**Hand-over after the customer visit: robot car for school clubs**

The customer packs building sets for a large toy manufacturer and renegotiates with it every year. It wants a brick-built wheeled robot car with an arm and gripper, for school robotics clubs, ages ten and up: 50,000 kits a year. The line-up changes with each contract, so pieces should recur within the robot and fit the other sets.

The club task: drive over lino and exercise mats, turn on the spot, pick a 50 mm cube of 50 g off the floor, and set it, still level, on a shelf 100 mm high. Dry rooms only.

Targets:
- Drives at 50 mm/s or more; lifts from floor to shelf within 5 s.
- With the power off, arm and gripper stay where they are.
- At least 18 mm of ground clearance.
- Parked with its leads plugged in, no more than 440 mm long, 225 mm wide and 160 mm high. At most 1.4 kg with cells.
- One key stops all motion. A jammed drive stops by itself.
- Children build it, and change its AA cells, by hand without tools.

It must fit the customer's system:
- 8 mm grid, 4.8 mm studs, elements 3.2 or 9.6 mm high.
- 5 mm pin holes, 5.8 mm above an element's underside; 4.8 mm cross axles.
- 9 V gearmotor on 4 x 4 studs: 370 rpm, stall 0.055 N m at 0.35 A.
- Touch switches, and twin leads with 2 x 2 stud plugs.
- Code is loaded from the customer's infrared desk unit.

We are a toy and teaching-kit maker. We have a toolroom, wood and sheet-metal shops, printing, turning, die casting, plastics and rubber presses, and electronics assembly. Outside houses supply springs, wire, plating, motors, textiles and packaging.

---

## Five motions for one cube

Turning on the spot needs separate left and right drives. Lifting needs a shoulder, keeping the cube level needs a wrist, and holding it needs fingers: five drives.

The heaviest case is 1.4 kg plus the cube, 14.2 N. With rubber on a mat at a friction of 0.8, 96 mm between axles and 176 mm between wheel centres, a spot turn needs 0.8 × 14.2 × 0.048 / 0.176 × 0.035 = 0.11 N m a side.

The shoulder is worst with the arm level. The cube sits 216 mm out, and about 150 g of arm and hand at 103 mm: 0.49 × 0.216 + 1.47 × 0.103 = 0.26 N m.

## Choices that set the layout

| Choice | Taken | Alternative | Why it loses |
|---|---|---|---|
| Turning | four driven wheels, skidding | two driven wheels, one castor | under rails 29 mm up, the castor's wheel is about 20 mm across and catches on mat seams |
| Wheel reduction | one worm stage, 24:1 | two 5:1 spur stages | a 40-tooth gear on the wheels' axle leaves 14 mm of ground clearance; 18 is asked |
| Arm reduction | worm and 5:1, 120:1 | worm alone | gives 0.1 N m; 0.26 is needed |
| Controllers | two, three outputs each | one, five outputs | three 2 x 2 plugs fill its six-stud row, and one set of six AA cells must give 2 × 0.2 + 3 × 0.2 = 1 A |
| Second controller | upright behind the rear axle | flat on the first | raises the shoulder by 35 mm and loses the counterweight |
| Finger motor | 12 mm micromotor, 10 g | kit gearmotor | 42 g and 32 mm square, out on the hand |

The first controller, 63.8 mm wide, lies between the wheel motors, which stand 64.2 mm apart. The second hangs behind. About the front axle, arm and cube tip with 31 kg·mm; controllers, chassis and wheels resist with 63.

## Wheel pods

On each side two gearmotors face each other and turn one lengthwise axle. Its worm drives a 24-tooth gear 16 mm below. Five 24-tooth gears at 24 mm centres carry the motion to both wheels, which therefore turn the same way. Speed is 370 / 24 × π × 70 / 60 = 56.5 mm/s.

Dry, the worm passes about a quarter of the torque. One motor at 0.0165 N m gives 0.0165 × 24 × 0.25 = 0.1 N m, just short of 0.11; two give 0.2.

At 0.2 N m the worm's thrust is 0.2 / 0.012 = 17 N. I estimate that a stud under a beam holds only 4 to 6 N, so worm and wheel sit in one moulded gearbox, pinned between two beams.

The middle cross axle carries a whole side's torque. Its torsion constant is about 15 mm⁴, so 200 × 1.8 / 15 = 24 N/mm². With a jammed wheel at 0.5 A a side, 0.5 / 0.35 × 0.055 × 24 × 0.25 = 0.47 N m, this would be 56 N/mm², and acetal yields in shear at about 39. The limit is therefore 0.2 A a side: 0.19 N m and 23 N/mm², which holds until the worm passes 0.25 × 39 / 23 = 0.42 of the torque. A greased worm may pass more, so a jam is to be tried with grease. The cross's inner corners are drawn sharp, and a notch factor of 39 / 23 = 1.7 would reach yield: they need a radius, to be worked out for repeated jams.

The 70 mm tyres put the gears' teeth 22 mm above the floor.

## Arm, hand and fingers

Shoulder and wrist use the same train: gearmotor, worm, 24-tooth gear, then two 8-tooth pinions on two 40-tooth gears.

| Axis | Needs | Has, rated |
|---|---|---|
| Wheels, a side | 0.11 N m | 0.19 N m |
| Shoulder | 0.26 N m | 0.5 N m |
| Wrist | 0.07 N m | 0.5 N m |
| Both fingers | 0.10 N m | 0.18 N m |

At 0.5 N m the two pinions share 0.5 / 0.02 = 25 N.

The shoulder stands 86 mm up and swings from 19° below level to 56° above. At its lowest the wrist is 47 mm up, and a hand sloping 13° grips the cube at mid-height. The wrist can hold that slope until the cube's underside is 119 mm up. Two bushes on an axle in the hand stop the wrist against its gearbox.

One worm lies between two gears and turns the fingers opposite ways. Open, they leave about 65 mm at their bends. On the cube they touch at their tips, 56 mm ahead of their axles, so each presses with 0.18 / 2 / 0.056 = 1.6 N; at a friction of 0.28 the pair holds 0.9 N against the cube's 0.49 N.

All the worms have a lead angle of 7.1°, so friction above about 0.12 holds arm and gripper without power.

Ties and a cross axle lock the tower to the deck beams, so it does not rely on studs alone.

## Hanging the controllers

The rear controller hangs on each side in a triangle of 24, 32 and 40 mm, which falls on the grid. A second pin 16 mm ahead of the foot pin stops the link from turning. The front one hangs on four pins, so its base pulls off from below. The floor plate leaves 8 mm for a finger there. A 2 x 4 plate pressed under the middle of the base, its underside 22.8 mm up, serves as a pull.

## Materials and processes

At 50,000 kits a year every plastic piece earns a mould.

| Pieces | Material | Process | What it asks of the shape |
|---|---|---|---|
| Beams, plates, bricks, arms, fingers, sleeves, gearboxes, rims, ports, cases | ABS | injection moulding | thin walls; slides for side holes |
| Axles, pins, bushes, gears | acetal | injection moulding | thin webs; lead-ins at cross bores |
| Worms | PA6, to run on acetal | injection moulding, split along the axis | thread ends cut back |
| Windows, lenses | PC | injection moulding | gate on a hidden flange |
| Tyres; keys | natural rubber; silicone | pressing | tyre stretches off its core |
| Port contacts; cell contacts | phosphor bronze; stainless 301 | stamping, plating | one strip, bent |
| Boards | FR4 | etching, soldering | tails through slots and holes |

Bought: six gearmotors, the micromotor, two touch switches, twelve leads, displays, key switches, screws and cells.

## Leads and the stop key

Leads run outside the bricks, with loops at shoulder and wrist. They have no clips, so they can snag; clips must be added, and aren't in the model yet. The rear controller's red key cuts its motor supply without the processor. The front controller's supply is on only while a lead from the rear one is live, so the same key stops everything; a pulled lead stops only the wheels. Outputs limit their current and report it.

## Building and service

The factory screws the controllers together. The child builds two pods and presses them on to the floor plate, then adds front controller, deck, tower, forearm, hand and rear controller. Leads are plugged in along the way, as deck and tower cover the front controller's ports. The second motor of each pod goes in after the worm's axle: its sleeve is slid back along the axle, the motor pressed down, and the sleeve slid on to its shaft. To change the rear cells, links and struts come off their pins.

## Check against the brief

- **Cube to the shelf, level:** the travel is met. There are no encoders, only a home switch each for shoulder and wrist, so timed moves are to be tested.
- **Holding 50 g:** met by calculation; the friction of bare ABS is to be tested.
- **50 mm/s:** 56.5 unloaded at 9 V; loaded speed to be tested. Below 9 × 50 / 56.5 = 8.0 V, 1.33 V a cell, it would be missed, and AA cells soon sag to that, so a step-up converter on the front controller's board holds its motors at 9 V. Converter and current limits are only outlined, and the boards wait for them.
- **Lift in 5 s:** 52° at about 15°/s is 3.5 s at 9 V. For 5 s the motor needs 9 × (10.4 + 3.5) / 18.5 = 6.8 V, 1.13 V a cell before losses. Tired cells miss that, so the rear controller needs a converter too, not outlined yet.
- **Spot turn:** met by calculation, 0.19 against 0.11 N m. Climbing on to a mat is still to be worked out, with its thickness from the customer.
- **Holding without power:** to be tested, also under knocks; it rests on the worms' friction staying above 0.12, so they must run dry. If they slip, they need a smaller lead angle.
- **Clearance:** met, 22 mm against 18.
- **Size:** met, about 395 × 203 × 143 mm with leads, against 440 × 225 × 160.
- **Mass:** not shown; the estimate, 1.0 to 1.4 kg, reaches the limit. The pieces' masses are to be added up, and the robot to be weighed.
- **Stop key:** to be tested; the circuit is only outlined, and its components are not drawn.
- **Jammed drive:** to be tested; there is no slip clutch. At 0.2 A, shoulder and wrist could reach 0.2 / 0.35 × 0.055 × 120 × 0.25 = 0.94 N m; their gears' strength there is to be worked out, or the limit lowered.
- **Built by hand:** missed at the sleeves; the rest is to be tested. Sleeves may need 46 to 69 N to slide, hard for a ten-year-old. The ribs in their bores must grip less; how much less, before sleeves creep, a trial has to show. The model doesn't have the weaker ribs, and the sleeve's mould waits for them.
- **Cells by hand:** to be tested. The rear controller must be unhooked, and a finger has only 8 mm to reach the front one's base. A ten-year-old's is thicker, so a 2 x 4 plate sits under that base as a pull; whether its studs outhold the catches is to be tested.
- **Customer's system, recurring pieces:** met on grid, studs, axles and the beams' holes. The rear controller's holes miss: they lie 30 mm above its underside, not 28.2 (5.8 + 7 × 3.2) like the front one's, so its shell must change; the 24-tooth gear serves in 16 places. Studs made larger for grip, at 4.88 mm, would miss the customer's size by 0.08 mm. They are 4.8 mm across, and the sockets give the grip at 4.8 − 0.08 = 4.72 mm. The fit with the customer's own bricks is to be tested.
- **Infrared loading:** to be tested once diodes and receiver are chosen, as the boards have only their holes; one window faces up, the other forward under the arm.

The front controller's keys lie under the tower and serve only on the bench. Nothing is sealed.

design.py (build123d, millimetres) builds the pieces and their assembly, and ends with product, the parts list, where each made piece names the folder of its shop programs. Its other words: bodies: what moves as one, the first standing still; joins: how the copies of a body hold; joints: a tree, each at 0 in the pose drawn; stops: copies that meet at the end of a range; couples: gears, screws, belts and cables; followers: pushed along until they touch; rolls: how it runs on the floor; cables: drawn only; order: each copy with the way it comes from, and how far; show: about six seconds of the product at work; along: threaded on before the wire is fixed; yearly: how many are made in a year; spec: the ratings, loads, sizes and flows of such a product; drives: what moves each axis; tools: tool points with their payload. Part 1 of 2:

FILE: design.py
"""Brick-built robot: skid steering, an arm with shoulder, wrist and two fingers, two controllers."""

import math
from functools import cache

from build123d import *


# The kit's standard faces: studs, pin holes and cross axles
PITCH = 8
PLAY = 0.1  # each side of an element stands this far inside its grid
PLATE = 3.2
BRICK = 9.6
SOCKET = 4.72
GRIP = 0.08  # by which studs are larger than their sockets
SNUG = 0.02  # the same for an axle in a gear's round hole, and for the micromotor in its seat
BORE_PLAY = 0.05  # of an axle in a cross bore
RING_GRIP = 0.09  # of the ring of four crush ribs that holds it endwise
RING = 1
CRUSH_W = 0.25
STUD_D = SOCKET + GRIP
LOCATOR_D = PITCH - STUD_D  # the pins under a narrow element only locate the studs, and its walls grip them
STUD_H = 1.7
STUD_BORE = 3
ROOF = 1.1
TUBE_D = PITCH * math.sqrt(2) - SOCKET
TUBE_BORE = 4.6
SOCKET_DEPTH = 1.9
HOLE = 5
HOLE_Z = 5.8
RECESS_D = 6.2
RECESS = 1  # counterbore's floor below the grid face
AXLE_D = 4.8
AXLE_RIB = 1.8
AXLE_HEAD = 0.7
ARM_W = 7.8  # a studless arm is as wide as a beam, for a wall round its counterbores
BOSS_W = 7.4  # round a pin hole inside a case
THICK = PITCH - 2 * PLAY
THIN = PITCH / 2 - PLAY
DRAFT = 0.6
LEAD_IN = 0.3

# Pins
PIN_GRIP = 0.01
PIN_D = HOLE + PIN_GRIP
PIN_BORE = 3.2
COLLAR_D = 6
COLLAR = 1.5
LIP = 0.15  # each prong bends by this much, with 9 N at most, so that a hand pushes a pin in and pulls it out
LIP_AT = 1.1  # its crest begins this far short of the grid face
LIP_LAND = 0.2
SLIT_W = 1
SLIT_L = 7
SHANK_SLOT = 5
LOCK_END = 1.5 * PITCH  # its lips catch behind a link, outside the strut
SHORT_END = 3.2  # it passes a gearbox's cheek, and leaves the worm its way in

# Bushes and sleeves
BUSH_D = 7.2
BUSH_WAIST = 6.4
BUSH_FLANGE = 1.2
SLEEVE_D = 7.4
SLEEVE_L = 2 * PITCH - 2 * PLAY
SLEEVE_FLUTE = (4, 0.4)  # diameter, depth

# Gears: module 1, 20 degrees
PRESSURE_ANGLE = 20
ADDENDUM = 0.85
DEDENDUM = 1.1
BACKLASH = 0.1  # taken off each tooth
SHIFT = {8: 0.3, 24: 0, 40: -0.3}
FACE = 3.8
WEB = 1.6
GEAR_RIM = 1.6
BOSS_D = 6.9
WORM_R = 4
WORM_L = 2 * PITCH - 2 * PLAY
WORM_ROOT = 3.1
WORM_TIP = 4.85
WORM_LEAD = math.pi
WORM_GAP = 1.85  # between its flanks at the pitch line
WORM_BLUNT = (1.7, 1)  # the thread's feather edges are cut back at both ends
WORM_CENTRES = 12 + WORM_R

# Fingers
FINGER_ROOT = 3 * PITCH
FINGER_TIP = 5 * PITCH
FINGER_BEND = math.degrees(math.atan2(4, 3))

# Wheels
TYRE_D = 70
TYRE_W = 27.5
TYRE_CROWN = 2.5
TYRE_WALL = 2.5
TYRE_STRETCH = 1.2  # by which its beads are smaller than the rim
TREADS = 14
SIPE_W = 0.8
SIPE_DEPTH = 0.6
RIM_D = 59
RIM_W = 27
RIM_WALL = 1.5
RIM_STEP = 1.1
RIM_CROWN = 0.3
SPOKES = 3
SPOKE_T = 2.4
WINDOW_D = 23
WINDOW_AT = 15.5
HUB_D = 8.4
HUB_IN = 15.7  # from the wheel's middle plane to the hub's inner end
HUB_OUT = 7.5
HUB_MIDDLE = (HUB_OUT - HUB_IN) / 2

# Gearmotor, plug, touch switch and micromotor, as sold
MOTOR_W = 4 * PITCH - 2 * PLAY
MOTOR_STEP = 7 * PLATE
MOTOR_H = 9 * PLATE
MOTOR_AXIS = HOLE_Z + 2 * PLATE
MOTOR_BELLY = 13.6
JOURNAL_D = 4.8
JOURNAL_L = 6
SHAFT_L = 7.5
CORE_D = 1.5  # each core of a twin lead
LEAD_Z = 4.8  # where the lead leaves its plug
PLUG_H = 2 * PLATE
PLUNGER_D = 4.6
PLUNGER_OUT = 1.5
PLUNGER_L = 6.5
SOCKET_PLUNGER_D = 6.6
SOCKET_PLUNGER_OUT = 3.5
FEELER_STUB = 6
FEELER_L = 15.6
FEELER_TIP = 4
FEELER_DROP = 2.7
MICRO_D = 12
MICRO_FLATS = 10
MICRO_L = 20
MICRO_SHAFT = 26
MICRO_JOURNAL = 3

# Gearbox and micromotor holder
BOX_TOP = WORM_CENTRES + HOLE_Z + PLATE
BOX_FOOT = 4.2
BOX_WALL = 2.6
BOX_FLOOR = 1.6
BOX_BEARING = 3
HOLDER_H = 7 * PLATE
HOLDER_AXIS = HOLE_Z + PLATE
HOLDER_TIE = HOLE_Z - BRICK - PLATE  # the hole of the beam under it
THRUST_WALL = (9, 1.9)
HOLDER_RIB = (8.5, 1.5, 2)  # centres, width, height
MICRO_FACE = 3 * PITCH - MICRO_SHAFT  # the motor's front, from the holder's middle

# Controller: x across, y toward the infrared window, z out of its face
CASE_W = 8 * PITCH - 2 * PLAY
CASE_L = 12 * PITCH - 2 * PLAY
CASE_H = 11 * PLATE
SEAM = 6 * PLATE
CASE_WALL = 1.5
FIELD = 6 * PITCH  # width of the studded face
SHOULDER = 3
BASE_SHOULDER = 2
BASE_FLOOR = 3.3
BUMP = 2
MOUNT_Y = (3 * PITCH, -2 * PITCH)
MOUNT_DEPTH = 5.2
BLUE_MOUNT_DEPTH = 7
PIT = (3.2, 5.4, 1.8)
PIT_X = 28
INPUT_Y = 3 * PITCH
OUTPUT_Y = -2 * PITCH
PORT_X = (-2 * PITCH, 0, 2 * PITCH)
PORT_T = 3
PORT_WINDOW = (1.9, 5.4, 6.75)  # its ends, inner side and outer side, from the port's middle
PORT_LEG_D = 2.6
PORT_LEG_AT = [(-5, 5), (5, -5)]
FLANGE = 1.2
LENS = (31.8, 11.2, 8.8)  # length, width in the middle, width at the ends
LENS_Y = 4
LENS_LEG = (2, 2.4)
LENS_LEG_X = 19.6
KEY = (7.8, 4.6)
KEY_AT = [(x, LENS_Y + y) for x in (-24, 24) for y in (5.3, -5.3)]
KEY_PROUD = 1.4
KEY_SEAT = 29.5
WINDOW_WRAP = 4.4
WINDOW_TAB = 8
WINDOW_FLANGE_Y = 45.55
SOUND_AT = [(x, y) for x in (-7.2, 7.2) for y in (-37, -39)]
SOUND_D = 1.1
GRILLE_AT = (0, -36)
DECK_Z = 18
TRAY_WALL = 1.2
TRAY_FOOT = 7
CATCH = (10, 0.4, 2.6)  # length, how far it reaches under the base's wall, height
CATCH_SLIT = 1.2
BOARD = (59.2, 88, 1.6)
BOARD_Z = 21
BOARD_TOP = BOARD_Z + BOARD[2]
SCREW_AT = [(x, y) for x in (-20, 20) for y in (-37, 37)]
SCREW_Z = 19.9
SCREW_D = 2.2
SCREW_L = 9.5
SCREW_HOLE = 2.4
POST_AT = [(x, y) for x in (-8, 8) for y in (INPUT_Y, OUTPUT_Y)] + [(x, LENS_Y) for x in (-22, 22)]
CELL_D = 14.3  # AA
CELL_L = 50.3
CELL_Z = 10.7
CELL_Y = [14.8 * (k - 2.5) for k in range(6)]
CRADLE_X = 12
STRIP = 0.3  # of the port contacts
STRIP_R = 0.6
TAIL_W = 1
TAIL_HOLE = 1.3
TAIL_OUT = 1
TAIL_Z = BOARD_Z - TAIL_OUT - CASE_H
FORK_AT = 5.95  # the middle of the strip, from the port's middle
FORK_WEB = (-9.5, 3)  # lower edge, height
PRONG_AT = 3.9
PRONG_W = 2
PRONG_KNEE = -5.5
PRONG_NOSE = 0.6
PRONG_TIP = 1.1
PRONG_TURN = 40
PRONG_PRESS = 0.35  # into the wall of the plug's socket
PRONG_FREE = 1.5  # degrees that the knee is bent further than it sits: without a plug, the prong rests on its window's edge
LEAF_X = 28
LEAF_T = 0.25
LEAF_W = 8
LEAF_TAIL = 7
LEAF_SLOT = (7.6, 1)
LEAF_KNEE = 19.5
LEAF_NOSE = 9.2
LEAF_TIP = 3.5
LEAF_TURN = 50
LEAF_PRESS = 0.3
LEAF_FREE = 4  # degrees that the knee is bent further than it sits: 1.5 N on a cell of 49.2, 4 N on one of 50.5
LEAF_R = 1.5
DISPLAY = (36, 20, 2.8)
DISPLAY_Y = 4.5
DISPLAY_Z = 27.2
DISPLAY_ROW = 11.27
LEAD_HOLE = 0.9
LEAD_PITCH = 2.54
DISPLAY_PINS = [((2 * k - 5) * LEAD_PITCH, DISPLAY_Y + side * DISPLAY_ROW) for side in (-1, 1) for k in range(6)]
SENDER_AT = [(-1.5, 36.3), (4.5, 36.3)]  # first pins of the two infrared diodes and of the receiver
RECEIVER_AT = (14, 39)
INFRARED_PINS = [(x - k * LEAD_PITCH, y) for (x, y), n in zip([*SENDER_AT, RECEIVER_AT], (2, 2, 3)) for k in range(n)]
SWITCH = (4.2, 3.2, 2.5)
JACK_W = 11  # the notch for the plug of a 5.5 x 2.1 barrel socket
JACK_Y = -33.5  # the socket's rear pin
JACK_SLOTS = [(0, JACK_Y, 0), (0, JACK_Y - 6, 0), (4.7, JACK_Y - 3, 90)]
JACK_SLOT = (3, 1)

ON = (Align.CENTER, Align.CENTER, Align.MIN)
UNDER = (Align.CENTER, Align.CENTER, Align.MAX)
ALONG_X, ALONG_Y = (0, 90, 0), (-90, 0, 0)
CUT = Mode.SUBTRACT


def lean(height):
    """What the draft takes off a wall over that height."""
    return height * math.tan(math.radians(DRAFT))


def polar(radius, degrees):
    return radius * math.cos(math.radians(degrees)), radius * math.sin(math.radians(degrees))


def grid(nx, ny):
    return [((i - (nx - 1) / 2) * PITCH, (j - (ny - 1) / 2) * PITCH) for i in range(nx) for j in range(ny)]


@cache
def cross(less=0):
    """The section of a cross axle, or of a bore that much smaller."""
    with BuildSketch() as section:
        Rectangle(PITCH, AXLE_RIB - less / 2)
        Rectangle(AXLE_RIB - less / 2, PITCH)
        Circle((AXLE_D - less) / 2, mode=Mode.INTERSECT)
    return section.sketch


@cache
def ribbed_cross():
    """The section of a cross bore at its ring: a crush rib bears on each crest of the axle."""
    with BuildSketch() as section:
        add(cross(-BORE_PLAY))
        Rectangle(PITCH, CRUSH_W, mode=CUT)
        Rectangle(CRUSH_W, PITCH, mode=CUT)
        add(cross(RING_GRIP))
    return section.sketch


@cache
def cross_mouth():
    """The lead-in of a cross bore under the face z = 0: its flanks turn an axle's ribs into line."""
    with BuildPart() as mouth:
        for turned in (0, 90):
            with BuildSketch(Plane.XY.offset(LEAD_IN)):
                Rectangle(PITCH, AXLE_RIB + 4 * LEAD_IN, rotation=turned)
            extrude(amount=-3 * LEAD_IN, taper=45)
        with Locations((0, 0, LEAD_IN)):
            Cone(AXLE_D / 2 - LEAD_IN, AXLE_D / 2 + 2 * LEAD_IN, 3 * LEAD_IN, align=UNDER, mode=Mode.INTERSECT)
    return mouth.part


@cache
def cross_bore(length, ring=RING):
    """Along z through a piece of that length, with its gripping ring about z = 0."""
    with BuildPart() as bore:
        extrude(cross(-BORE_PLAY), amount=length / 2, both=True)
        Box(PITCH, PITCH, ring, mode=CUT)
        extrude(ribbed_cross(), amount=ring / 2, both=True)
        with Locations(Pos(0, 0, length / 2), Pos(0, 0, -length / 2) * Rot(180, 0, 0)):
            add(cross_mouth())
    return bore.part


@cache
def cross_stub(length):
    """A length of cross axle below z = 0, coned at its end."""
    with BuildPart() as stub:
        with BuildSketch(Plane.XZ):
            Polygon((0, 0), (0, -length), (AXLE_D / 2 - 0.5, -length), (AXLE_D / 2 + 0.5, 1 - length), (AXLE_D / 2 + 0.5, 0), align=None)
        revolve(axis=Axis.Z)
        extrude(cross(), amount=length + 1, both=True, mode=Mode.INTERSECT)
    return stub.part


@cache
def stud(hollow=False):
    with BuildPart() as part:
        Cylinder(STUD_D / 2, STUD_H, align=ON)
        chamfer(part.edges().sort_by(Axis.Z)[-1], LEAD_IN)
        if hollow:
            Cylinder(STUD_BORE / 2, STUD_H, align=ON, mode=CUT)
    return part.part


@cache
def sockets(nx, ny, depth):
    """The room under an element: walls and tubes, or walls alone round locating pins, grip the studs below."""
    with BuildPart() as room:
        with BuildSketch():
            Rectangle((nx - 1) * PITCH + SOCKET, (ny - 1) * PITCH + SOCKET)
            with Locations(grid(max(nx - 1, 1), max(ny - 1, 1))):
                if min(nx, ny) > 1:
                    Circle(TUBE_D / 2, mode=CUT)
                    Circle(TUBE_BORE / 2)
                else:
                    Circle(LOCATOR_D / 2, mode=CUT)
        extrude(amount=depth)
    return room.part


@cache
def pin_hole(length, both=True):
    """A pin hole along z from the grid face z = 0, with its counterbores and lead-ins."""
    near = [(RECESS_D / 2, 0), (RECESS_D / 2 - 2 * lean(RECESS), RECESS), (HOLE / 2 + LEAD_IN, RECESS), (HOLE / 2, RECESS + LEAD_IN)]
    far = [(r, length - z) for r, z in near[::-1]] if both else [(HOLE / 2, length)]
    with BuildPart() as hole:
        with BuildSketch(Plane.XZ):
            Polygon((0, 0), *near, *far, (0, length), align=None)
        revolve(axis=Axis.Z)
    return hole.part


# ---------------------------------------------------------------- studded elements


def plate(nx, ny):
    with BuildPart() as part:
        Box(nx * PITCH - 2 * PLAY, ny * PITCH - 2 * PLAY, PLATE, align=ON)
        add(sockets(nx, ny, PLATE - ROOF), mode=CUT)
        with Locations((0, 0, PLATE)), Locations(grid(nx, ny)):
            add(stud())
    return part.part


def make_plate_1x2():
    return plate(1, 2)


def make_plate_1x8():
    return plate(8, 1)


def make_plate_2x4():
    return plate(4, 2)


def make_plate_2x10():
    return plate(10, 2)


def make_plate_2x16():
    return plate(16, 2)


def make_brick():
    with BuildPart() as part:
        with BuildSketch():
            Rectangle(THICK, THICK)
        extrude(amount=BRICK, taper=DRAFT)
        Box(SOCKET, SOCKET, SOCKET_DEPTH, align=ON, mode=CUT)
        with BuildSketch(Plane.XY.offset(SOCKET_DEPTH)):
            Rectangle(SOCKET, SOCKET)
        extrude(amount=BRICK - ROOF - SOCKET_DEPTH, taper=2 * DRAFT, mode=CUT)
        with Locations((0, 0, BRICK)):
            add(stud())
    return part.part


def make_holed_plate():
    with BuildPart() as part:
        Box(8 * PITCH - 2 * PLAY, 2 * PITCH - 2 * PLAY, PLATE, align=ON)
        with BuildSketch():  # a socket for each stud leaves a spine for the holes
            with Locations(grid(8, 2)):
                Circle(SOCKET / 2)
        extrude(amount=PLATE - ROOF, mode=CUT)
        with Locations(grid(7, 1)):
            Cylinder(HOLE / 2, PLATE, align=ON, mode=CUT)
        with Locations((0, 0, PLATE)), Locations(grid(8, 2)):
            add(stud())
    return part.part


def beam(n):
    """A holed beam of n studs along y."""
    sleeve = HOLE / 2 + 0.95
    with BuildPart() as room:
        with BuildSketch():
            Rectangle(SOCKET, (n - 1) * PITCH + SOCKET)
        extrude(amount=SOCKET_DEPTH)
        extrude(room.faces().sort_by(Axis.Z)[-1], amount=BRICK - ROOF - SOCKET_DEPTH, taper=2 * DRAFT)
        with BuildSketch(Plane.YZ):  # a sleeve round each hole hangs from the roof
            with Locations((0, HOLE_Z)), GridLocations(PITCH, PITCH, n - 1, 1):
                Circle(sleeve)
                Polygon((-sleeve, 0), (sleeve, 0), (sleeve + 2 * lean(PLATE), PLATE), (-sleeve - 2 * lean(PLATE), PLATE), align=None)
        extrude(amount=PITCH / 2, both=True, mode=CUT)
        with Locations(grid(1, n - 1)):
            Cylinder(LOCATOR_D / 2, PLATE, align=ON, mode=CUT)
    with BuildPart() as part:
        with BuildSketch():
            Rectangle(THICK, n * PITCH - 2 * PLAY)
        extrude(amount=BRICK, taper=DRAFT)
        add(room.part, mode=CUT)
        with Locations((-PITCH / 2, 0, HOLE_Z)), Locations(grid(1, n - 1)):
            add(pin_hole(PITCH), rotation=ALONG_X, mode=CUT)
        with Locations((0, 0, BRICK)), Locations(grid(1, n)):
            add(stud(hollow=True))
    return part.part


def make_beam_4():
    return beam(4)


def make_beam_6():
    return beam(6)


def make_beam_8():
    return beam(8)


def make_beam_14():
    return beam(14)


def make_beam_16():
    return beam(16)


# ---------------------------------------------------------------- studless arms


def studless(corners, holes, keyed, width):
    """A flat arm through the corners, with pin holes and cross bores, one or half a pitch wide."""
    thickness = THICK if width == PITCH else THIN
    with BuildPart() as part:
        for a, b in zip(corners, corners[1:]):
            with BuildSketch():
                SlotCenterPoint(((a[0] + b[0]) / 2, (a[1] + b[1]) / 2), b, ARM_W)
            extrude(amount=thickness / 2, both=True, taper=DRAFT)
        with Locations((0, 0, -width / 2)), Locations(holes):
            add(pin_hole(width), mode=CUT)
        for x, y, angle in keyed:
            with Locations((x, y)):
                add(cross_bore(thickness), rotation=(0, 0, angle), mode=CUT)
    return part.part


def make_cradle_arm():
    holes = [(k * PITCH, 0) for k in range(6)]
    return studless([holes[0], holes[-1]], holes, [], PITCH / 2)


def make_link():
    holes = [(k * PITCH, 0) for k in range(7)]
    return studless([holes[0], holes[-1]], holes[1:], [(0, 0, 0)], PITCH / 2)


def make_tie():
    """It spans the holes of two beams with a plate between them."""
    hole = (BRICK + PLATE, 0)
    with BuildPart() as part:
        add(studless([(0, 0), hole], [hole], [(0, 0, 0)], PITCH / 2))
        with BuildSketch(), Locations((hole[0] / 2, 0)):  # cored out between them
            SlotOverall(HOLE, 3.6, rotation=90)
        extrude(amount=THIN / 2, both=True, taper=-DRAFT, mode=CUT)
    return part.part


def make_strut():
    holes = [(k * PITCH, 0) for k in range(6)]
    return studless([holes[0], holes[-1]], holes, [], PITCH)


def make_finger():
    out = lambda length: (FINGER_ROOT + polar(length, FINGER_BEND)[0], polar(length, FINGER_BEND)[1])
    holes = [(k * PITCH, 0) for k in (1, 2, 3)] + [out(k * PITCH) for k in (1, 2, 3, 4)]
    return studless([(0, 0), out(0), out(FINGER_TIP)], holes, [(0, 0, 0), (*out(FINGER_TIP), FINGER_BEND)], PITCH)


# ---------------------------------------------------------------- axles, bushes and pins, all along z


def axle(n):
    with BuildPart() as part:
        add(cross_stub(n * PITCH / 2 - 2 * PLAY))
        mirror(about=Plane.XY)
    return part.part


def make_axle_3():
    return axle(3)


def make_axle_4():
    return axle(4)


def make_axle_5():
    """Its head stops in a beam's counterbore"""
    with BuildPart() as part:
        add(axle(5))
        with Locations((0, 0, 2 * PLAY - 2.5 * PITCH)):
            Cylinder(COLLAR_D / 2, AXLE_HEAD, align=ON)
    return part.part


def make_axle_6():
    return axle(6)


def make_axle_8():
    return axle(8)


def make_axle_10():
    return axle(10)


def bush(length):
    half, waist = length / 2, length / 2 - BUSH_FLANGE
    with BuildPart() as part:
        with BuildSketch(Plane.XZ):
            Polygon((0, -half), (BUSH_D / 2, -half), (BUSH_D / 2, -waist), (BUSH_WAIST / 2 + 0.15, 0.3 - waist), (BUSH_WAIST / 2 + 0.15, waist - 0.3), (BUSH_D / 2, waist), (BUSH_D / 2, half), (0, half), align=None)
        revolve(axis=Axis.Z)
        add(cross_bore(length), mode=CUT)
    return part.part


def make_bush():
    return bush(THICK)


def make_half_bush():
    return bush(THICK / 2 - PLAY)


def make_sleeve():
    with BuildPart() as part:
        with BuildSketch():
            Circle(SLEEVE_D / 2)
            with PolarLocations((SLEEVE_D + SLEEVE_FLUTE[0]) / 2 - SLEEVE_FLUTE[1], 4, start_angle=45):
                Circle(SLEEVE_FLUTE[0] / 2, mode=CUT)
        extrude(amount=SLEEVE_L / 2, both=True)
        add(cross_bore(SLEEVE_L, 3 * RING), mode=CUT)  # one ring for both axle ends
    return part.part


@cache
def pin_end(length):
    """One end of a friction pin, from the middle of its collar up. An end of a pitch or more is slit into two prongs; the lip on each
    is a circle of the hole's size set off by LIP, so that it fades toward the slit, and is ramped on both sides."""
    r, tip, crest = HOLE / 2, length - PLAY, length - LIP_AT
    slit = length >= PITCH
    with BuildPart() as head:
        with BuildSketch(Plane.XZ):
            Polygon((0, crest - 2 * LIP), (r - 2 * LIP, crest - 2 * LIP), (r, crest), (r, crest + LIP_LAND), (r - LEAD_IN, tip), (0, tip), align=None)
        revolve(axis=Axis.Z)
    with BuildPart() as end:
        Cylinder(PIN_D / 2, crest + LIP_LAND / 2 if slit else tip - PLAY, align=ON)
        if slit:
            with Locations((0, -LIP), (0, LIP)):
                add(head.part)
            with BuildSketch(Plane.YZ):
                with Locations((0, length)):
                    SlotOverall(2 * SLIT_L, SLIT_W, rotation=90)
                if length >= 2 * PITCH:  # the shank gives as well
                    with Locations((0, PITCH / 2)):
                        SlotOverall(SHANK_SLOT, SLIT_W, rotation=90)
            extrude(amount=PITCH, both=True, mode=CUT)
        else:
            chamfer(end.edges().sort_by(Axis.Z)[-1], LEAD_IN)
        Cylinder(COLLAR_D / 2, COLLAR / 2, align=ON)
    return end.part


def pin_bore(up, down):
    with BuildPart() as bore:
        with BuildSketch(Plane.XZ):
            Polygon((0, -down), (PIN_BORE / 2, -down), (PIN_BORE / 2 - 1.5 * lean(up), 0), (PIN_BORE / 2, up), (0, up), align=None)
        revolve(axis=Axis.Z)
    return bore.part


def pin(up, down):
    """A hollow friction pin with its collar at z = 0."""
    with BuildPart() as part:
        add(pin_end(up))
        add(pin_end(down), rotation=(180, 0, 0))
        add(pin_bore(up, down), mode=CUT)
    return part.part


def make_pin():
    return pin(PITCH, PITCH)


def make_long_pin():
    return pin(2 * PITCH, PITCH)


def make_lock_pin():
    return pin(LOCK_END, PITCH)


def make_short_pin():
    return pin(PITCH, SHORT_END)


def make_axle_pin():
    with BuildPart() as part:
        add(pin_end(PITCH))
        with Locations((0, 0, PITCH - SLIT_L)):
            Cylinder(PIN_BORE / 2, SLIT_L, align=ON, mode=CUT)
        add(cross_stub(THICK))
    return part.part


def make_feeler():
    """A blade on a cross stub, for the plunger of a switch"""
    with BuildPart() as part:
        add(cross_stub(FEELER_STUB))
        with BuildSketch(Plane.YZ):
            root = AXLE_D / 2 + LEAD_IN
            Polygon((-root, 0), (root, 0), (FEELER_TIP / 2 - FEELER_DROP, FEELER_L), (-FEELER_TIP / 2 - FEELER_DROP, FEELER_L), align=None)
        extrude(amount=AXLE_RIB / 2, both=True)
    return part.part


# ---------------------------------------------------------------- gears


def toothed(teeth):
    """An involute outline with a tooth on the x axis."""
    pitch, angle = teeth / 2, math.radians(PRESSURE_ANGLE)
    base, root, tip = pitch * math.cos(angle), pitch + SHIFT[teeth] - DEDENDUM, pitch + SHIFT[teeth] + ADDENDUM
    involute = lambda a: math.tan(a) - a
    half = lambda r: math.degrees((math.pi / 2 + 2 * SHIFT[teeth] * math.tan(angle) - BACKLASH) / teeth + involute(angle) - involute(math.acos(min(base / r, 1))))
    start = base if base > root + 0.2 else root
    with BuildSketch() as tooth:
        with BuildLine():
            for side in (-1, 1):
                ThreePointArc(*(polar(r, side * half(r)) for r in (start, (start + tip) / 2, tip)))
                Line((0, 0), polar(start, side * half(start)))
            Line(polar(tip, -half(tip)), polar(tip, half(tip)))
        make_face()
        Circle(root - 0.5, mode=CUT)
    with BuildSketch() as outline:
        Circle(root)
        with PolarLocations(0, teeth):
            add(tooth.sketch)
    return outline.sketch


def gear(teeth, pins, bores):
    """A toothed rim on a thin web, with a boss round each pin hole and cross bore."""
    with BuildPart() as part:
        extrude(toothed(teeth), amount=FACE / 2, both=True)
        with Locations((0, 0, (WEB + FACE) / 2), (0, 0, -(WEB + FACE) / 2)):
            Cylinder(teeth / 2 + SHIFT[teeth] - DEDENDUM - GEAR_RIM + 0.4, FACE, mode=CUT)
        with BuildSketch():
            with Locations(pins + bores):
                Circle(BOSS_D / 2)
        extrude(amount=THICK / 2, both=True)
        with Locations(pins):  # an axle's ribs grip in these
            Cylinder((AXLE_D - SNUG) / 2, PITCH, mode=CUT)
        with Locations(bores):
            add(cross_bore(THICK), mode=CUT)
    return part.part


def make_gear_8():
    with BuildPart() as part:
        extrude(toothed(8), amount=THICK / 2, both=True)
        add(cross_bore(THICK), mode=CUT)
    return part.part


def make_gear_24():
    return gear(24, grid(2, 2), [(0, 0)])


def make_gear_40():
    pins = [(x, y) for x, y in grid(4, 4) if abs(x) + abs(y) < 3 * PITCH]
    return gear(40, pins, [(x, y) for x, y in grid(3, 3) if x * y == 0])


def make_worm():
    """Right-handed, one start; the groove crosses the x axis at z = 0."""
    width = lambda r: WORM_GAP / 2 + (r - WORM_R) * math.tan(math.radians(PRESSURE_ANGLE))
    out = WORM_TIP + 0.15
    with BuildLine() as path:
        Helix(WORM_LEAD, WORM_LEAD, WORM_R)
    with BuildPart() as groove:
        with BuildSketch(Plane.XZ):
            Polygon((WORM_ROOT, -width(WORM_ROOT)), (out, -width(out)), (out, width(out)), (WORM_ROOT, width(WORM_ROOT)), align=None)
        sweep(path=path.line, is_frenet=True)
    with BuildPart() as feather:
        with Locations((-WORM_BLUNT[0], 0, WORM_L / 2 - WORM_BLUNT[1])):
            Box(PITCH, PITCH, PITCH, align=Align.MIN)
        Cylinder(WORM_ROOT + 0.05, 3 * WORM_L, rotation=(0, 0, -90), mode=CUT)
    with BuildPart() as part:
        Cylinder(WORM_TIP, WORM_L, rotation=(0, 0, 45))
        for turn in range(-3, 3):
            with Locations((0, 0, turn * WORM_LEAD)):
                add(groove.part, mode=CUT)
        add([feather.part, feather.part.rotate(Axis.X, 180)], mode=CUT)
        add(cross_bore(WORM_L), mode=CUT)
    return part.part


def gearbox_room():
    """Between the cheeks, less the two walls that bear the worm's axle."""
    half, top, low = PITCH - PLAY - BOX_WALL, BOX_TOP - SOCKET_DEPTH - BOX_FLOOR, WORM_CENTRES - BOSS_W / 2
    with BuildPart() as room:
        with BuildSketch(Plane.XY.offset(-BOX_FOOT)):
            Rectangle(2 * (half + lean(top + BOX_FOOT)), 5 * PITCH)
        extrude(amount=top + BOX_FOOT, taper=DRAFT)
        with BuildSketch(Plane.XY.offset(top)):
            with GridLocations(0, 2 * (PITCH + PLAY) + BOX_BEARING, 1, 2):
                Rectangle(2 * PITCH, BOX_BEARING)
        extrude(amount=low - top, taper=DRAFT, mode=CUT)
    return room.part


def make_gearbox():
    """Drawn as it hangs: the worm wheel's axle along x through the origin, its stud sockets upward."""
    end = 2 * PITCH - PLAY
    with BuildPart() as part:
        with BuildSketch(Plane.YZ):
            Polygon((-end, BOX_TOP), (-end + lean(BOX_TOP), 0), (-end + BOX_FOOT, -BOX_FOOT), (end - BOX_FOOT, -BOX_FOOT), (end - lean(BOX_TOP), 0), (end, BOX_TOP), align=None)
        extrude(amount=PITCH - PLAY, both=True)
        add(gearbox_room(), mode=CUT)
        with Locations((0, 0, BOX_TOP - SOCKET_DEPTH)):
            add(sockets(2, 4, SOCKET_DEPTH), mode=CUT)
        with Locations((-PITCH, 0, 0)), Locations(grid(1, 3)):
            add(pin_hole(2 * PITCH), rotation=ALONG_X, mode=CUT)
        with Locations((0, 0, WORM_CENTRES)):
            Cylinder(HOLE / 2, 4 * PITCH, rotation=ALONG_Y, mode=CUT)
    return part.part


def micro_section(less=0):
    with BuildSketch() as section:
        Circle((MICRO_D - less) / 2)
        Rectangle(MICRO_D, MICRO_FLATS - less, mode=Mode.INTERSECT)
    return section.sketch


def make_holder():
    """A 2 x 4 foot; an upright grips the micromotor, two ribbed walls take the worm's thrust, and a leg ties the foot down."""
    rear, front, wall = -2 * PITCH + PLAY, 2 * PITCH + PLAY + BOX_BEARING, 1.5
    pocket_z = HOLDER_AXIS + MICRO_FLATS / 2 + wall
    with BuildPart() as nose:  # it lies behind the worm's end
        with BuildSketch(Plane.XY.offset(PLATE)), Locations((0, front - BOX_BEARING / 2)):
            Rectangle(THICK, BOX_BEARING)
        extrude(amount=HOLDER_AXIS + THICK / 2 - PLATE, taper=DRAFT)
        fillet(nose.edges().filter_by(Axis.Y).group_by(Axis.Z)[-1], 3.5)
    with BuildPart() as part:
        with BuildSketch():
            Rectangle(2 * PITCH - 2 * PLAY, 4 * PITCH - 2 * PLAY)
            Rectangle(HOLDER_RIB[0] + HOLDER_RIB[1], front, align=(Align.CENTER, Align.MIN))
        extrude(amount=PLATE)
        with BuildSketch(Plane.XY.offset(PLATE)):
            with Locations((0, rear + THICK / 2)):
                Rectangle(2 * PITCH - 2 * PLAY, THICK)
        extrude(amount=HOLDER_H - PLATE, taper=DRAFT)
        with BuildSketch(Plane.XY.offset(PLATE)):
            with Locations((0, MICRO_FACE + THRUST_WALL[1] / 2)):
                Rectangle(*THRUST_WALL)
        extrude(amount=HOLDER_AXIS + PITCH / 2 - PLATE, taper=DRAFT)
        add(nose.part)
        with BuildSketch(Plane.XY.offset(PLATE)):
            with Locations((0, (MICRO_FACE + front) / 2)), GridLocations(HOLDER_RIB[0], 0, 2, 1):
                Rectangle(HOLDER_RIB[1], front - MICRO_FACE)
        extrude(amount=HOLDER_RIB[2], taper=DRAFT)
        with Locations((0, MICRO_FACE, HOLDER_AXIS)):
            Cylinder(HOLE / 2, front - MICRO_FACE, rotation=ALONG_Y, align=ON, mode=CUT)
        add(sockets(2, 4, PLATE - ROOF), mode=CUT)
        with BuildSketch(Plane.XY.offset(PLATE - ROOF)), Locations((0, rear + THICK - THIN / 2)):
            Rectangle(THICK, THIN)
        extrude(amount=HOLDER_TIE - THICK / 2 - PLATE + ROOF, taper=DRAFT)
        with Locations((0, rear + THICK - RING / 2, HOLDER_TIE)):
            add(cross_bore(2 * (THIN - PLAY) - RING), rotation=ALONG_Y, mode=CUT)
        with BuildSketch(Plane.XZ.offset(-rear)):
            with Locations((0, HOLDER_AXIS)):
                add(micro_section(SNUG))
        extrude(amount=-PITCH, mode=CUT)
        with BuildSketch(Plane.XZ.offset(-rear)):
            with Locations((0, (pocket_z + HOLDER_H - wall) / 2)), GridLocations(6.9, 0, 2, 1):
                Rectangle(5.4, HOLDER_H - wall - pocket_z)
        extrude(amount=wall - THICK, taper=DRAFT, mode=CUT)
        with Locations((0, rear, pocket_z + 1)):  # a dimple between the pockets
            Cylinder(0.5, 1.4, rotation=ALONG_Y, mode=CUT)
    return part.part


# ---------------------------------------------------------------- wheels, about z, outboard side up


def tyre_body(less, bore):
    """The tyre as a solid ring, that much under its tread and sidewalls."""
    r, half = TYRE_D / 2 - less, TYRE_W / 2 - less
    drop = TYRE_CROWN * (half / (TYRE_W / 2)) ** 2
    with BuildPart() as ring:
        with BuildSketch(Plane.XZ) as section:
            with BuildLine():
                ThreePointArc((r - drop, -half), (r, 0), (r - drop, half))
                Polyline((r - drop, half), (bore, half), (bore, -half), (r - drop, -half))
            make_face()
            if not less:
                fillet(section.vertices().group_by(Axis.X)[-1], 1.2)
        revolve(axis=Axis.Z)
    return ring.part


def make_tyre():
    edge = TYRE_W / 2 + 1
    with BuildPart() as sipe:  # a tongue that runs in from the shoulder, and a nick at its tip
        with BuildSketch(Plane.YZ.offset(RIM_D / 2)):
            with BuildLine():
                ThreePointArc((-4.6, edge), (-4.9, 6), (-3.2, -1.5))
                ThreePointArc((-3.2, -1.5), (2, 5.5), (5.2, edge))
                Line((5.2, edge), (5.2 - SIPE_W, edge))
                ThreePointArc((5.2 - SIPE_W, edge), (2 - SIPE_W, 5.8), (-2.9, 0.4))
                ThreePointArc((-2.9, 0.4), (SIPE_W - 4.9, 6.2), (SIPE_W - 4.6, edge))
                Line((SIPE_W - 4.6, edge), (-4.6, edge))
            make_face()
            with Locations((1.6, 1)):
                Rectangle(SIPE_W, 3.6, rotation=-35)
        extrude(amount=PITCH)
        add(tread_floor(), mode=CUT)
    with BuildPart() as part:
        add(tyre_body(0, (RIM_D - TYRE_STRETCH) / 2))
        add(tyre_body(TYRE_WALL, RIM_D / 2 - TYRE_STRETCH), mode=CUT)
        with PolarLocations(0, TREADS, start_angle=90 / TREADS):
            add([sipe.part, mirror(sipe.part, Plane.XY, mode=Mode.PRIVATE).rotate(Axis.Z, 180 / TREADS)], mode=CUT)
    return part.part


def tread_floor():
    r, half = TYRE_D / 2 - SIPE_DEPTH, TYRE_W / 2 + 2
    drop = TYRE_CROWN * (half / (TYRE_W / 2)) ** 2
    with BuildPart() as floor:
        with BuildSketch(Plane.XZ):
            with BuildLine():
                ThreePointArc((r - drop, -half), (r, 0), (r - drop, half))
                Polyline((r - drop, half), (0, half), (0, -half), (r - drop, -half))
            make_face()
        revolve(axis=Axis.Z)
    return floor.part.rotate(Axis.Z, 180)


def make_rim():
    seat, half, step = RIM_D / 2, RIM_W / 2, TYRE_W / 2 - TYRE_WALL
    bore, foot = seat - RIM_WALL, HUB_D / 2 - 1
    with BuildPart() as rib:
        with BuildSketch(Plane.YZ):
            flank = [(SPOKE_T / 2 - 2 * lean(half), -half), (SPOKE_T / 2, 0), (SPOKE_T / 2 - 2 * lean(half), half)]
            Polygon(*flank, *[(-y, z) for y, z in flank[::-1]], align=None)
        extrude(amount=seat)
        with BuildSketch(Plane.XZ):
            Polygon((foot, 0.5 - half), (bore + 0.8, 1.5 - half), (bore + 0.8, half - 2), (foot, HUB_OUT - 1), align=None)
        extrude(amount=SPOKE_T, both=True, mode=Mode.INTERSECT)
    with BuildPart() as part:
        with BuildSketch(Plane.XZ):  # barrel: the tyre's beads lie against a raised middle
            side = [(bore, 0), (bore + 2 * lean(half), half), (seat, half), (seat, step), (seat + RIM_STEP, step)]
            Polygon(*side, (seat + RIM_STEP + RIM_CROWN, 0), *[(r, -z) for r, z in side[:0:-1]], align=None)
        revolve(axis=Axis.Z)
        with BuildSketch():
            Circle(bore + 0.5)
            with PolarLocations(WINDOW_AT, SPOKES, start_angle=180 / SPOKES):
                Circle(WINDOW_D / 2, mode=CUT)
        extrude(amount=SPOKE_T / 2, both=True)
        with PolarLocations(0, SPOKES):
            add(rib.part)
        with BuildSketch(Plane.XZ):
            Polygon((0, -HUB_IN), (HUB_D / 2 - 2 * lean(HUB_IN), -HUB_IN), (HUB_D / 2, 0), (HUB_D / 2 - 2 * lean(HUB_OUT), HUB_OUT), (0, HUB_OUT), align=None)
        revolve(axis=Axis.Z)
        with Locations((0, 0, HUB_MIDDLE)):
            add(cross_bore(HUB_IN + HUB_OUT), mode=CUT)
    return part.part


# ---------------------------------------------------------------- the controller's case


def case_block(wall, z0, z1):
    """The case's outline, that far inside, between two heights; it is widest at the seam."""
    with BuildPart() as block:
        with BuildSketch(Plane.XY.offset(SEAM)):
            Rectangle(CASE_W - 2 * wall, CASE_L - 2 * wall)
        extrude(amount=CASE_H, both=True, taper=DRAFT)
        with Locations((0, 0, z0)):
            Box(2 * CASE_W, 2 * CASE_L, z1 - z0, align=ON, mode=Mode.INTERSECT)
    return block.part


def crowned(wall, shoulder):
    """The top shell's section, flat over the stud field and falling to each side, drawn out along y."""
    top = CASE_H - wall
    with BuildPart() as body:
        with BuildSketch(Plane.XZ):
            side = [(FIELD / 2, top), (CASE_W / 2, top - shoulder), (CASE_W / 2 + 1, top - shoulder), (CASE_W / 2 + 1, SEAM)]
            Polygon(*[(-x, z) for x, z in side], *side[::-1], align=None)
        extrude(amount=CASE_L, both=True)
        add(case_block(wall, SEAM, CASE_H + 1), mode=Mode.INTERSECT)
    return body.part


def lens_outline(more=0):
    a, b, c = (size / 2 + more for size in LENS)
    with BuildSketch() as outline:
        with BuildLine():
            for side in (-1, 1):
                ThreePointArc((-a, side * c), (0, side * b), (a, side * c))
                Line((side * a, -c), (side * a, c))
        make_face()
    return outline.sketch


def shell_room(hole_z):
    """The inside of the top shell, less what hangs from its roof."""
    inner_x = CASE_W / 2 + PLAY - PITCH + RECESS + LEAD_IN
    with BuildPart() as room:
        add(crowned(CASE_WALL, SHOULDER))
        with BuildSketch(Plane.XY.offset(CASE_H)):  # sockets for the mounting pins
            with Locations([(s * (inner_x + PITCH / 2), y) for s in (-1, 1) for y in MOUNT_Y]):
                Rectangle(PITCH, BOSS_W)
        extrude(amount=hole_z - BOSS_W / 2 - CASE_H, taper=DRAFT, mode=CUT)
        with BuildSketch(Plane.XY.offset(CASE_H)):  # guides of the keys
            with Locations(KEY_AT):
                RectangleRounded(KEY[0] + 2.6, KEY[1] + 2.6, 2.5)
        extrude(amount=KEY_SEAT - CASE_H, taper=DRAFT, mode=CUT)
        with Locations((0, 0, BOARD_TOP)), Locations(SCREW_AT):
            Cone(SCREW_D + 0.2, SCREW_D + 0.2 + lean(CASE_H - BOARD_TOP), CASE_H - BOARD_TOP, align=ON, mode=CUT)
            Cone(0.4 * SCREW_D, 0.4 * SCREW_D - lean(SCREW_L), SCREW_L, align=ON)
    return room.part


def window_outline():
    """The infrared window seen from the face: a band along the end and a tab in the middle."""
    with BuildSketch() as outline:
        with Locations((0, CASE_L / 2)):
            Rectangle(FIELD, 2 * WINDOW_WRAP)
            Rectangle(WINDOW_TAB, 2 * WINDOW_TAB)
    return outline.sketch


SHELL_STUDS = [(x, y) for x, y in grid(6, 12) if y == 4.5 * PITCH or y < OUTPUT_Y - PITCH and not (y == -4.5 * PITCH and abs(x) < PITCH)]


def top_shell(mount_depth):
    hole_z = CASE_H - mount_depth
    with BuildPart() as part:
        with BuildSketch(Plane.YZ):  # the shoulders rise over each mounting hole
            for y in MOUNT_Y:
                Polygon((y - 10.5, CASE_H - SHOULDER - 0.2), (y + 14, CASE_H - SHOULDER - 0.2), (y + 5, CASE_H + 0.2), (y - 9, CASE_H + 0.2), align=None)
        extrude(amount=CASE_W, both=True)
        add(crowned(0, SHOULDER - BUMP), mode=Mode.INTERSECT)
        add(crowned(0, SHOULDER))
        add(shell_room(hole_z), mode=CUT)
        with BuildSketch(Plane.XY.offset(SEAM)):
            add(window_outline())
        extrude(amount=CASE_H, mode=CUT)
        with BuildSketch(Plane.XY.offset(KEY_SEAT)):
            with Locations((0, INPUT_Y), (0, OUTPUT_Y)):
                Rectangle(FIELD, 2 * PITCH)
            with Locations((0, LENS_Y)):
                add(lens_outline())
            with Locations(SOUND_AT):
                Circle(SOUND_D / 2)
        extrude(amount=PITCH, mode=CUT)
        with BuildSketch(Plane.XY.offset(KEY_SEAT)):
            with Locations(KEY_AT):
                RectangleRounded(KEY[0] + 0.3, KEY[1] + 0.3, 1.65)
        extrude(amount=PITCH, taper=-DRAFT, mode=CUT)
        with Locations([(s * PIT_X, y + 1, CASE_H - PIT[2]) for s in (-1, 1) for y in MOUNT_Y]):
            Box(*PIT, align=ON, mode=CUT)
        for side in (-1, 1):
            with Locations([(side * (CASE_W / 2 + PLAY), y, hole_z) for y in MOUNT_Y]):
                add(pin_hole(PITCH - PLAY, both=False), rotation=(0, -90 * side, 0), mode=CUT)
        with Locations((0, 0, CASE_H)), Locations(SHELL_STUDS):
            add(stud())
    return part.part


def socket_notch():
    """Room for the adapter's plug in the lower end wall"""
    with BuildPart() as notch:
        with BuildSketch(Plane((0, -CASE_L / 2, SEAM))):
            Rectangle(JACK_W, 4 * CASE_WALL)
        extrude(amount=CASE_H - CASE_WALL - SEAM, taper=2 * DRAFT)
    return notch.part


def make_yellow_shell():
    with BuildPart() as part:
        add(top_shell(MOUNT_DEPTH))
        add(socket_notch(), mode=CUT)
    return part.part


def make_blue_shell():
    with BuildPart() as part:
        add(top_shell(BLUE_MOUNT_DEPTH))
        with Locations((*GRILLE_AT, CASE_H)), GridLocations(2.4, 0, 5, 1):  # over the sounder
            Box(1.3, 8, 2 * CASE_WALL + 1, mode=CUT)
    return part.part


def make_base():
    with BuildPart() as part:
        with BuildSketch(Plane.XZ):
            side = [(FIELD / 2, 0), (CASE_W / 2, BASE_SHOULDER), (CASE_W / 2 + 1, BASE_SHOULDER), (CASE_W / 2 + 1, SEAM)]
            Polygon(*side, *[(-x, z) for x, z in side[::-1]], align=None)
        extrude(amount=CASE_L, both=True)
        add(case_block(0, -1, SEAM + 1), mode=Mode.INTERSECT)
        add(case_block(CASE_WALL, BASE_FLOOR, SEAM), mode=CUT)
        add(sockets(6, 12, SOCKET_DEPTH), mode=CUT)
        with Locations((0, 0, TRAY_FOOT - 2 * PLAY)):  # windows for the tray's catches
            Box(2 * CASE_W, CATCH[0] + 4 * PLAY, CATCH[2] + 2 * PLAY, align=ON, mode=CUT)
    return part.part


def tray_wells():
    """The cell bay under the tray's deck, with its cradles and screw wells."""
    with BuildPart() as bay:
        with BuildSketch(Plane.XY.offset(DECK_Z)):
            Rectangle(CASE_W - 2 * (CASE_WALL + TRAY_WALL + 0.25), CASE_L - 2 * (CASE_WALL + TRAY_WALL + 0.25))
        extrude(amount=TRAY_FOOT - DECK_Z, taper=-DRAFT)
        with BuildPart(mode=CUT):
            with BuildSketch(Plane.XY.offset(DECK_Z)):
                with GridLocations(2 * CRADLE_X, 0, 2, 1):
                    Rectangle(TRAY_WALL, CASE_L)
            extrude(amount=CELL_Z + 3.5 - DECK_Z, taper=2 * DRAFT)
            with Locations([(0, y, CELL_Z) for y in CELL_Y]):
                Cylinder(CELL_D / 2 + PLAY, CELL_L, rotation=ALONG_X, mode=CUT)
        with Locations((0, 0, DECK_Z)), Locations(SCREW_AT):
            Cylinder(SCREW_D + 0.2, SCREW_Z - DECK_Z, align=ON)
    return bay.part


def make_tray():
    wall, top = CASE_W / 2 - CASE_WALL - lean(SEAM - TRAY_FOOT - CATCH[2]), TRAY_FOOT + CATCH[2]
    with BuildPart() as part:
        add(case_block(CASE_WALL + PLAY, TRAY_FOOT, BOARD_Z))
        with BuildSketch(Plane.XZ):  # the base snaps on over these, and pulls off over their upper ramps
            ramps = [(wall - 0.3, TRAY_FOOT), (wall + CATCH[1], top - 0.9), (wall + CATCH[1], top - CATCH[1]), (wall - 0.3, top + 0.3)]
            for side in (-1, 1):
                Polygon(*[(side * x, z) for x, z in ramps[::side]], align=None)
        extrude(amount=CATCH[0] / 2, both=True)
        add(case_block(CASE_WALL + PLAY + TRAY_WALL - 0.1, SEAM, BOARD_Z), mode=CUT)
        with Locations((0, 0, SEAM)):
            with Locations(SCREW_AT):
                Cylinder(SCREW_D + 0.2 + TRAY_WALL, BOARD_Z - SEAM, align=ON)
            with Locations(POST_AT):
                Cylinder(1.2, BOARD_Z - SEAM, align=ON)
        add(tray_wells(), mode=CUT)
        with BuildSketch(Plane.XY.offset(DECK_Z - CATCH_SLIT / 2)):  # each catch stands on a tongue
            with GridLocations(CASE_W - 2 * CASE_WALL, CATCH[0] + CATCH_SLIT + 4 * PLAY, 2, 2):
                Rectangle(4 * TRAY_WALL, CATCH_SLIT)
        extrude(amount=TRAY_FOOT - DECK_Z, taper=-DRAFT, mode=CUT)
        with BuildSketch(Plane.XY.offset(DECK_Z - 1)):
            with Locations(SCREW_AT):
                Circle(SCREW_HOLE / 2)
            with Locations([(s * (LEAF_X - 1.6), y) for s in (-1, 1) for y in CELL_Y]):
                Rectangle(4.8, LEAF_W + 1)
        extrude(amount=PITCH, mode=CUT)
    return part.part


def make_window():
    face, back, wide = CASE_L / 2 - PLAY, CASE_L / 2 - CASE_WALL, FIELD - PLAY
    behind = (Align.CENTER, Align.MAX)
    with BuildPart() as part:
        for width, wrap in ((wide, WINDOW_WRAP), (WINDOW_TAB - PLAY, WINDOW_TAB)):  # the band and the tab in the controller's face
            with BuildSketch(Plane.XZ.offset(-back)), Locations((0, CASE_H)):
                Rectangle(width, CASE_WALL, align=behind)
            extrude(amount=wrap - CASE_WALL - PLAY / 2, taper=2 * DRAFT)
        with BuildSketch(Plane.XY.offset(SEAM)), Locations((0, face)):
            Rectangle(wide, face - back, align=behind)
        extrude(amount=CASE_H - SEAM)
        with Locations((0, back, BOARD_Z + PLAY)):  # a flange behind the shell's end wall
            Box(wide, back - WINDOW_FLANGE_Y + FLANGE / 2, CASE_H - BOARD_Z - 1, align=(*behind, Align.MIN))
        with Locations((0, WINDOW_FLANGE_Y, BOARD_Z + PLAY)):
            Box(FIELD + 2 * FLANGE, FLANGE, CASE_H - CASE_WALL - BOARD_Z - 0.7, align=ON)
        with BuildSketch(Plane.XY.offset(SEAM)):  # the bulge over the sender
            with BuildLine():
                bulge = ThreePointArc((-WINDOW_TAB / 2, face), (0, face + 0.7), (WINDOW_TAB / 2, face))
                Line(bulge @ 1, bulge @ 0)
            make_face()
        extrude(amount=CASE_H - SEAM)
    return part.part


def make_lens():
    with BuildPart() as part:
        extrude(lens_outline(-PLAY), amount=CASE_WALL)
        with BuildSketch():
            Rectangle(LENS[0] + 2 * FLANGE, LENS[1] + 2 * FLANGE)
            Rectangle(2 * LENS_LEG_X + LENS_LEG[0], LENS_LEG[1])
        extrude(amount=-FLANGE)
        with BuildSketch(Plane.XY.offset(-FLANGE)):  # legs stand on the board, either side of the display
            with GridLocations(2 * LENS_LEG_X, 0, 2, 1):
                Rectangle(*LENS_LEG)
        extrude(amount=BOARD_TOP + PLAY + FLANGE + CASE_WALL - CASE_H, taper=2 * DRAFT)
    return part.part


def make_key():
    """Its flange lies under the shell's guide at z = 0, and its stem on the switch."""
    with BuildPart() as part:
        with BuildSketch():
            RectangleRounded(*KEY, 1.5)
        extrude(amount=CASE_H + KEY_PROUD - KEY_SEAT, taper=DRAFT)
        fillet(part.edges().group_by(Axis.Z)[-1], 0.6)
        with BuildSketch():
            RectangleRounded(KEY[0] + 2, KEY[1] + 2, 2)
        extrude(amount=-FLANGE)
        Cone(1.2, 1.5, KEY_SEAT - BOARD_TOP - SWITCH[2], align=UNDER)
    return part.part


def prong_corners():
    """The middle line of a port contact's prong, (x, z) in its port: solder tail, knee, nose, tip."""
    nose = ((PITCH + SOCKET - STRIP) / 2 + PRONG_PRESS, PRONG_NOSE)
    slant = math.degrees(math.atan2(nose[0] - FORK_AT, PRONG_NOSE - PRONG_KNEE))
    up, back = polar(PRONG_TIP, PRONG_TURN - slant)
    return [(FORK_AT, TAIL_Z), (FORK_AT, PRONG_KNEE), nose, (nose[0] - back, nose[1] + up)], slant


def make_fork():
    """Two sprung prongs, one on each outer side of a corner stud: whichever way the plug is turned, one of its two rails meets them."""
    with BuildPart() as part:
        with BuildLine(Plane.XZ.offset(-PRONG_AT)) as middle:
            FilletPolyline(*prong_corners()[0], radius=STRIP_R + STRIP / 2)
        with BuildSketch(Plane.XY.offset(TAIL_Z)), Locations((FORK_AT, PRONG_AT)):
            Rectangle(STRIP, PRONG_W)
        sweep(path=middle.line)
        with Locations([(FORK_AT, PRONG_AT + side * (TAIL_W + PRONG_W) / 2, BOARD_TOP - CASE_H) for side in (-1, 1)]):
            Box(1, PRONG_W, PITCH, align=UNDER, mode=CUT)
        mirror(about=Plane((0, 0, 0), z_dir=(1, -1, 0)))
        with BuildSketch(Plane.XY.offset(FORK_WEB[0])):  # the web joins them round the corner
            RectangleRounded(2 * FORK_AT + STRIP, 2 * FORK_AT + STRIP, STRIP_R + STRIP)
            RectangleRounded(2 * FORK_AT - STRIP, 2 * FORK_AT - STRIP, STRIP_R, mode=CUT)
            with Locations((PRONG_AT, PRONG_AT)):
                Rectangle(PITCH, PITCH, align=Align.MIN, mode=Mode.INTERSECT)
        extrude(amount=FORK_WEB[1])
    return part.part

def make_port():
    """Four studs, with a window round two of them for the contacts; z = 0 is the controller's face."""
    end, inner, outer = PORT_WINDOW
    with BuildPart() as part:
        Box(2 * PITCH - PLAY, 2 * PITCH - PLAY, PORT_T, align=UNDER)
        with Locations((0, 0, -CASE_WALL)):
            Box(2 * PITCH - PLAY, 2 * (PITCH + FLANGE), PORT_T - CASE_WALL, align=UNDER)
        with Locations(grid(2, 2)):
            add(stud())
        with BuildSketch(Plane.XY.offset(STUD_H)), PolarLocations(0, 2):
            Polygon((inner, end), (outer, end), (outer, outer), (end, outer), (end, inner), (inner, inner), align=None)
        extrude(amount=-STUD_H - PORT_T, taper=DRAFT, mode=CUT)
        with BuildSketch(Plane.XY.offset(-PORT_T)), Locations(PORT_LEG_AT):  # legs stand on the board
            Circle(PORT_LEG_D / 2)
        extrude(amount=BOARD_TOP + PORT_T - CASE_H, taper=2 * DRAFT)
    return part.part


def leaf_corners():
    """The middle line of a cell contact, (x, z) in the controller: solder tail, knee, nose, tip."""
    nose = (CELL_L / 2 - LEAF_PRESS, LEAF_NOSE)
    slant = math.degrees(math.atan2(LEAF_X - nose[0], LEAF_KNEE - nose[1]))
    out, down = polar(LEAF_TIP, 90 - LEAF_TURN + slant)
    return [(LEAF_X, BOARD_TOP + TAIL_OUT), (LEAF_X, LEAF_KNEE), nose, (nose[0] + out, nose[1] - down)], slant


def make_leaf():
    with BuildPart() as part:
        with BuildLine(Plane.XZ) as middle:
            FilletPolyline(*leaf_corners()[0], radius=LEAF_R + LEAF_T / 2)
        with BuildSketch(Plane.XY.offset(BOARD_TOP + TAIL_OUT)):
            with Locations((LEAF_X, 0)):
                Rectangle(LEAF_T, LEAF_W)
        sweep(path=middle.line)
        with Locations([(LEAF_X, side * (LEAF_TAIL + LEAF_W) / 2, BOARD_Z) for side in (-1, 1)]):
            Box(1, LEAF_W, PITCH, align=ON, mode=CUT)
    return part.part


FORK_TAILS = [(x + side * a, y + side * b) for y in (INPUT_Y, OUTPUT_Y) for x in PORT_X for side in (1, -1) for a, b in ((FORK_AT, PRONG_AT), (PRONG_AT, FORK_AT))]
LEAF_TAILS = [(side * LEAF_X, y) for y in CELL_Y for side in (-1, 1)]


def board(slots):
    with BuildPart() as part:
        with BuildSketch():
            RectangleRounded(*BOARD[:2], 2)
            for places, d in ((SCREW_AT, SCREW_HOLE), (FORK_TAILS, TAIL_HOLE), (DISPLAY_PINS + INFRARED_PINS, LEAD_HOLE)):
                with Locations(places):
                    Circle(d / 2, mode=CUT)
            with Locations(LEAF_TAILS):
                SlotOverall(*LEAF_SLOT, rotation=90, mode=CUT)
            for x, y, turned in slots:
                with Locations((x, y)):
                    SlotOverall(*JACK_SLOT, rotation=turned, mode=CUT)
        extrude(amount=BOARD[2])
    return part.part


def make_main_board():
    return board(JACK_SLOTS)


def make_chassis_board():
    """The blue controller runs on its cells alone."""
    return board([])


# ---------------------------------------------------------------- bought


def make_motor():
    """9 V gearmotor: shaft toward +y, the raised half of its top behind."""
    half = MOTOR_W / 2
    with BuildPart() as part:
        Box(MOTOR_W, MOTOR_W, MOTOR_STEP, align=ON)
        with BuildSketch(Plane.XZ.offset(PLAY)) as rear:
            Rectangle(MOTOR_W, MOTOR_H, align=(Align.CENTER, Align.MIN))
            fillet(rear.vertices().group_by(Axis.Y)[-1], 1)
            with Locations((0, MOTOR_AXIS)):
                Circle(MOTOR_BELLY)
            with Locations((0, MOTOR_STEP + PLATE)):  # the lead's channel
                Rectangle(2 * CORE_D + 0.15, PLATE, align=(Align.CENTER, Align.MIN), mode=CUT)
        extrude(amount=half - PLAY)
        with Locations([(x, y, MOTOR_H if y < 0 else MOTOR_STEP) for x, y in grid(4, 4)]):
            add(stud(hollow=True))
        with Locations([(x, y) for x, y in grid(4, 4) if abs(x) > PITCH]):
            Cylinder(SOCKET / 2, SOCKET_DEPTH, align=ON, mode=CUT)
        with Locations([(side * half, PITCH, z) for side in (-1, 1) for z in (2 * PLATE, 5 * PLATE)]):  # grooves for rail plates
            Box(2.4, 2 * PITCH, 1.6, mode=CUT)
        with BuildSketch(Plane.XZ.offset(half)):  # the seams of its back
            with Locations((0, MOTOR_AXIS)):
                Circle(MOTOR_BELLY - 0.3)
                Circle(MOTOR_BELLY - 0.7, mode=CUT)
            Rectangle(MOTOR_W, 2 * PLATE, mode=Mode.INTERSECT)
            with Locations([(side * 12.6, PLATE) for side in (-1, 1)]):
                Rectangle(6.6, 0.4)
            with Locations([(x, 21.5 + (abs(x) < 6)) for x in range(-12, 13, 3)]):
                Rectangle(1.6, 0.5)
            with Locations([(side * 13.9, MOTOR_H / 2 + 1) for side in (-1, 1)]):
                Rectangle(0.3, 23)
            with Locations([(side * x, 27.3) for side in (-1, 1) for x in (3.5, 6.5, 9.5, 12.5)]):
                Rectangle(1.6, 0.3)
        extrude(amount=-0.3, mode=CUT)
        with Locations((0, half, MOTOR_AXIS)):
            Cylinder(JOURNAL_D / 2 + 0.05, 2 * (JOURNAL_L + 0.05), rotation=ALONG_Y, mode=CUT)
    return part.part


def make_motor_shaft():
    """Along z, from the motor's front face."""
    with BuildPart() as part:
        Cylinder(JOURNAL_D / 2, JOURNAL_L, align=UNDER)
        extrude(cross(), amount=SHAFT_L)
    return part.part


def make_micromotor():
    with BuildPart() as part:
        extrude(micro_section(), amount=-MICRO_L)
        Cylinder(MICRO_JOURNAL / 2 + 0.05, JOURNAL_L + 0.05, align=UNDER, mode=CUT)
    return part.part


def make_micromotor_shaft():
    with BuildPart() as part:
        Cylinder(MICRO_JOURNAL / 2, JOURNAL_L, align=UNDER)
        Cylinder(MICRO_JOURNAL / 2, 1, align=ON)
        with BuildSketch(Plane.XY.offset(PLAY)):
            add(cross())
        extrude(amount=MICRO_SHAFT - PLAY)
    return part.part


def make_plug():
    """The end of a lead, which leaves toward +y."""
    with BuildPart() as part:
        Box(2 * PITCH - 2 * PLAY, 2 * PITCH - 2 * PLAY, PLUG_H, align=ON)
        add(sockets(2, 2, SOCKET_DEPTH), mode=CUT)
        with Locations((0, 0, PLUG_H)):
            Box(2 * CORE_D, 2 * PITCH, 0.6, mode=CUT)
            with Locations(grid(2, 2)):
                add(stud())
    return part.part


def switch_case(plunger_d, travel):
    """A 2 x 3 brick with its plunger toward +y, and a cross bore through its rear row."""
    with BuildPart() as part:
        Box(2 * PITCH - 2 * PLAY, 3 * PITCH - 2 * PLAY, BRICK, align=ON)
        add(sockets(2, 3, SOCKET_DEPTH), mode=CUT)
        with BuildSketch():  # its long walls grip by a rib at each stud
            with GridLocations(PITCH + SOCKET, 0, 2, 1):
                Rectangle(0.8, 2 * PITCH + SOCKET)
            with Locations(grid(1, 3)):
                Rectangle(2 * PITCH, 1, mode=CUT)
        extrude(amount=SOCKET_DEPTH, mode=CUT)
        with Locations((0, 0, BRICK)), Locations(grid(2, 3)):
            add(stud())
        with BuildSketch(Plane.YZ):
            with Locations((-PITCH, HOLE_Z)):
                add(cross(SNUG))
        extrude(amount=PITCH, both=True, mode=CUT)
        with Locations([(x, -1.5 * PITCH, 2.6) for x in (-PITCH / 2, PITCH / 2)]):
            Box(3, 1, 0.8, mode=CUT)
        with Locations((0, 1.5 * PITCH, HOLE_Z)):
            Cylinder(plunger_d / 2 + 0.05, 2 * (PLUNGER_L + travel + 0.2), rotation=ALONG_Y, mode=CUT)
    return part.part


def make_touch_switch():
    return switch_case(PLUNGER_D, PLUNGER_OUT)
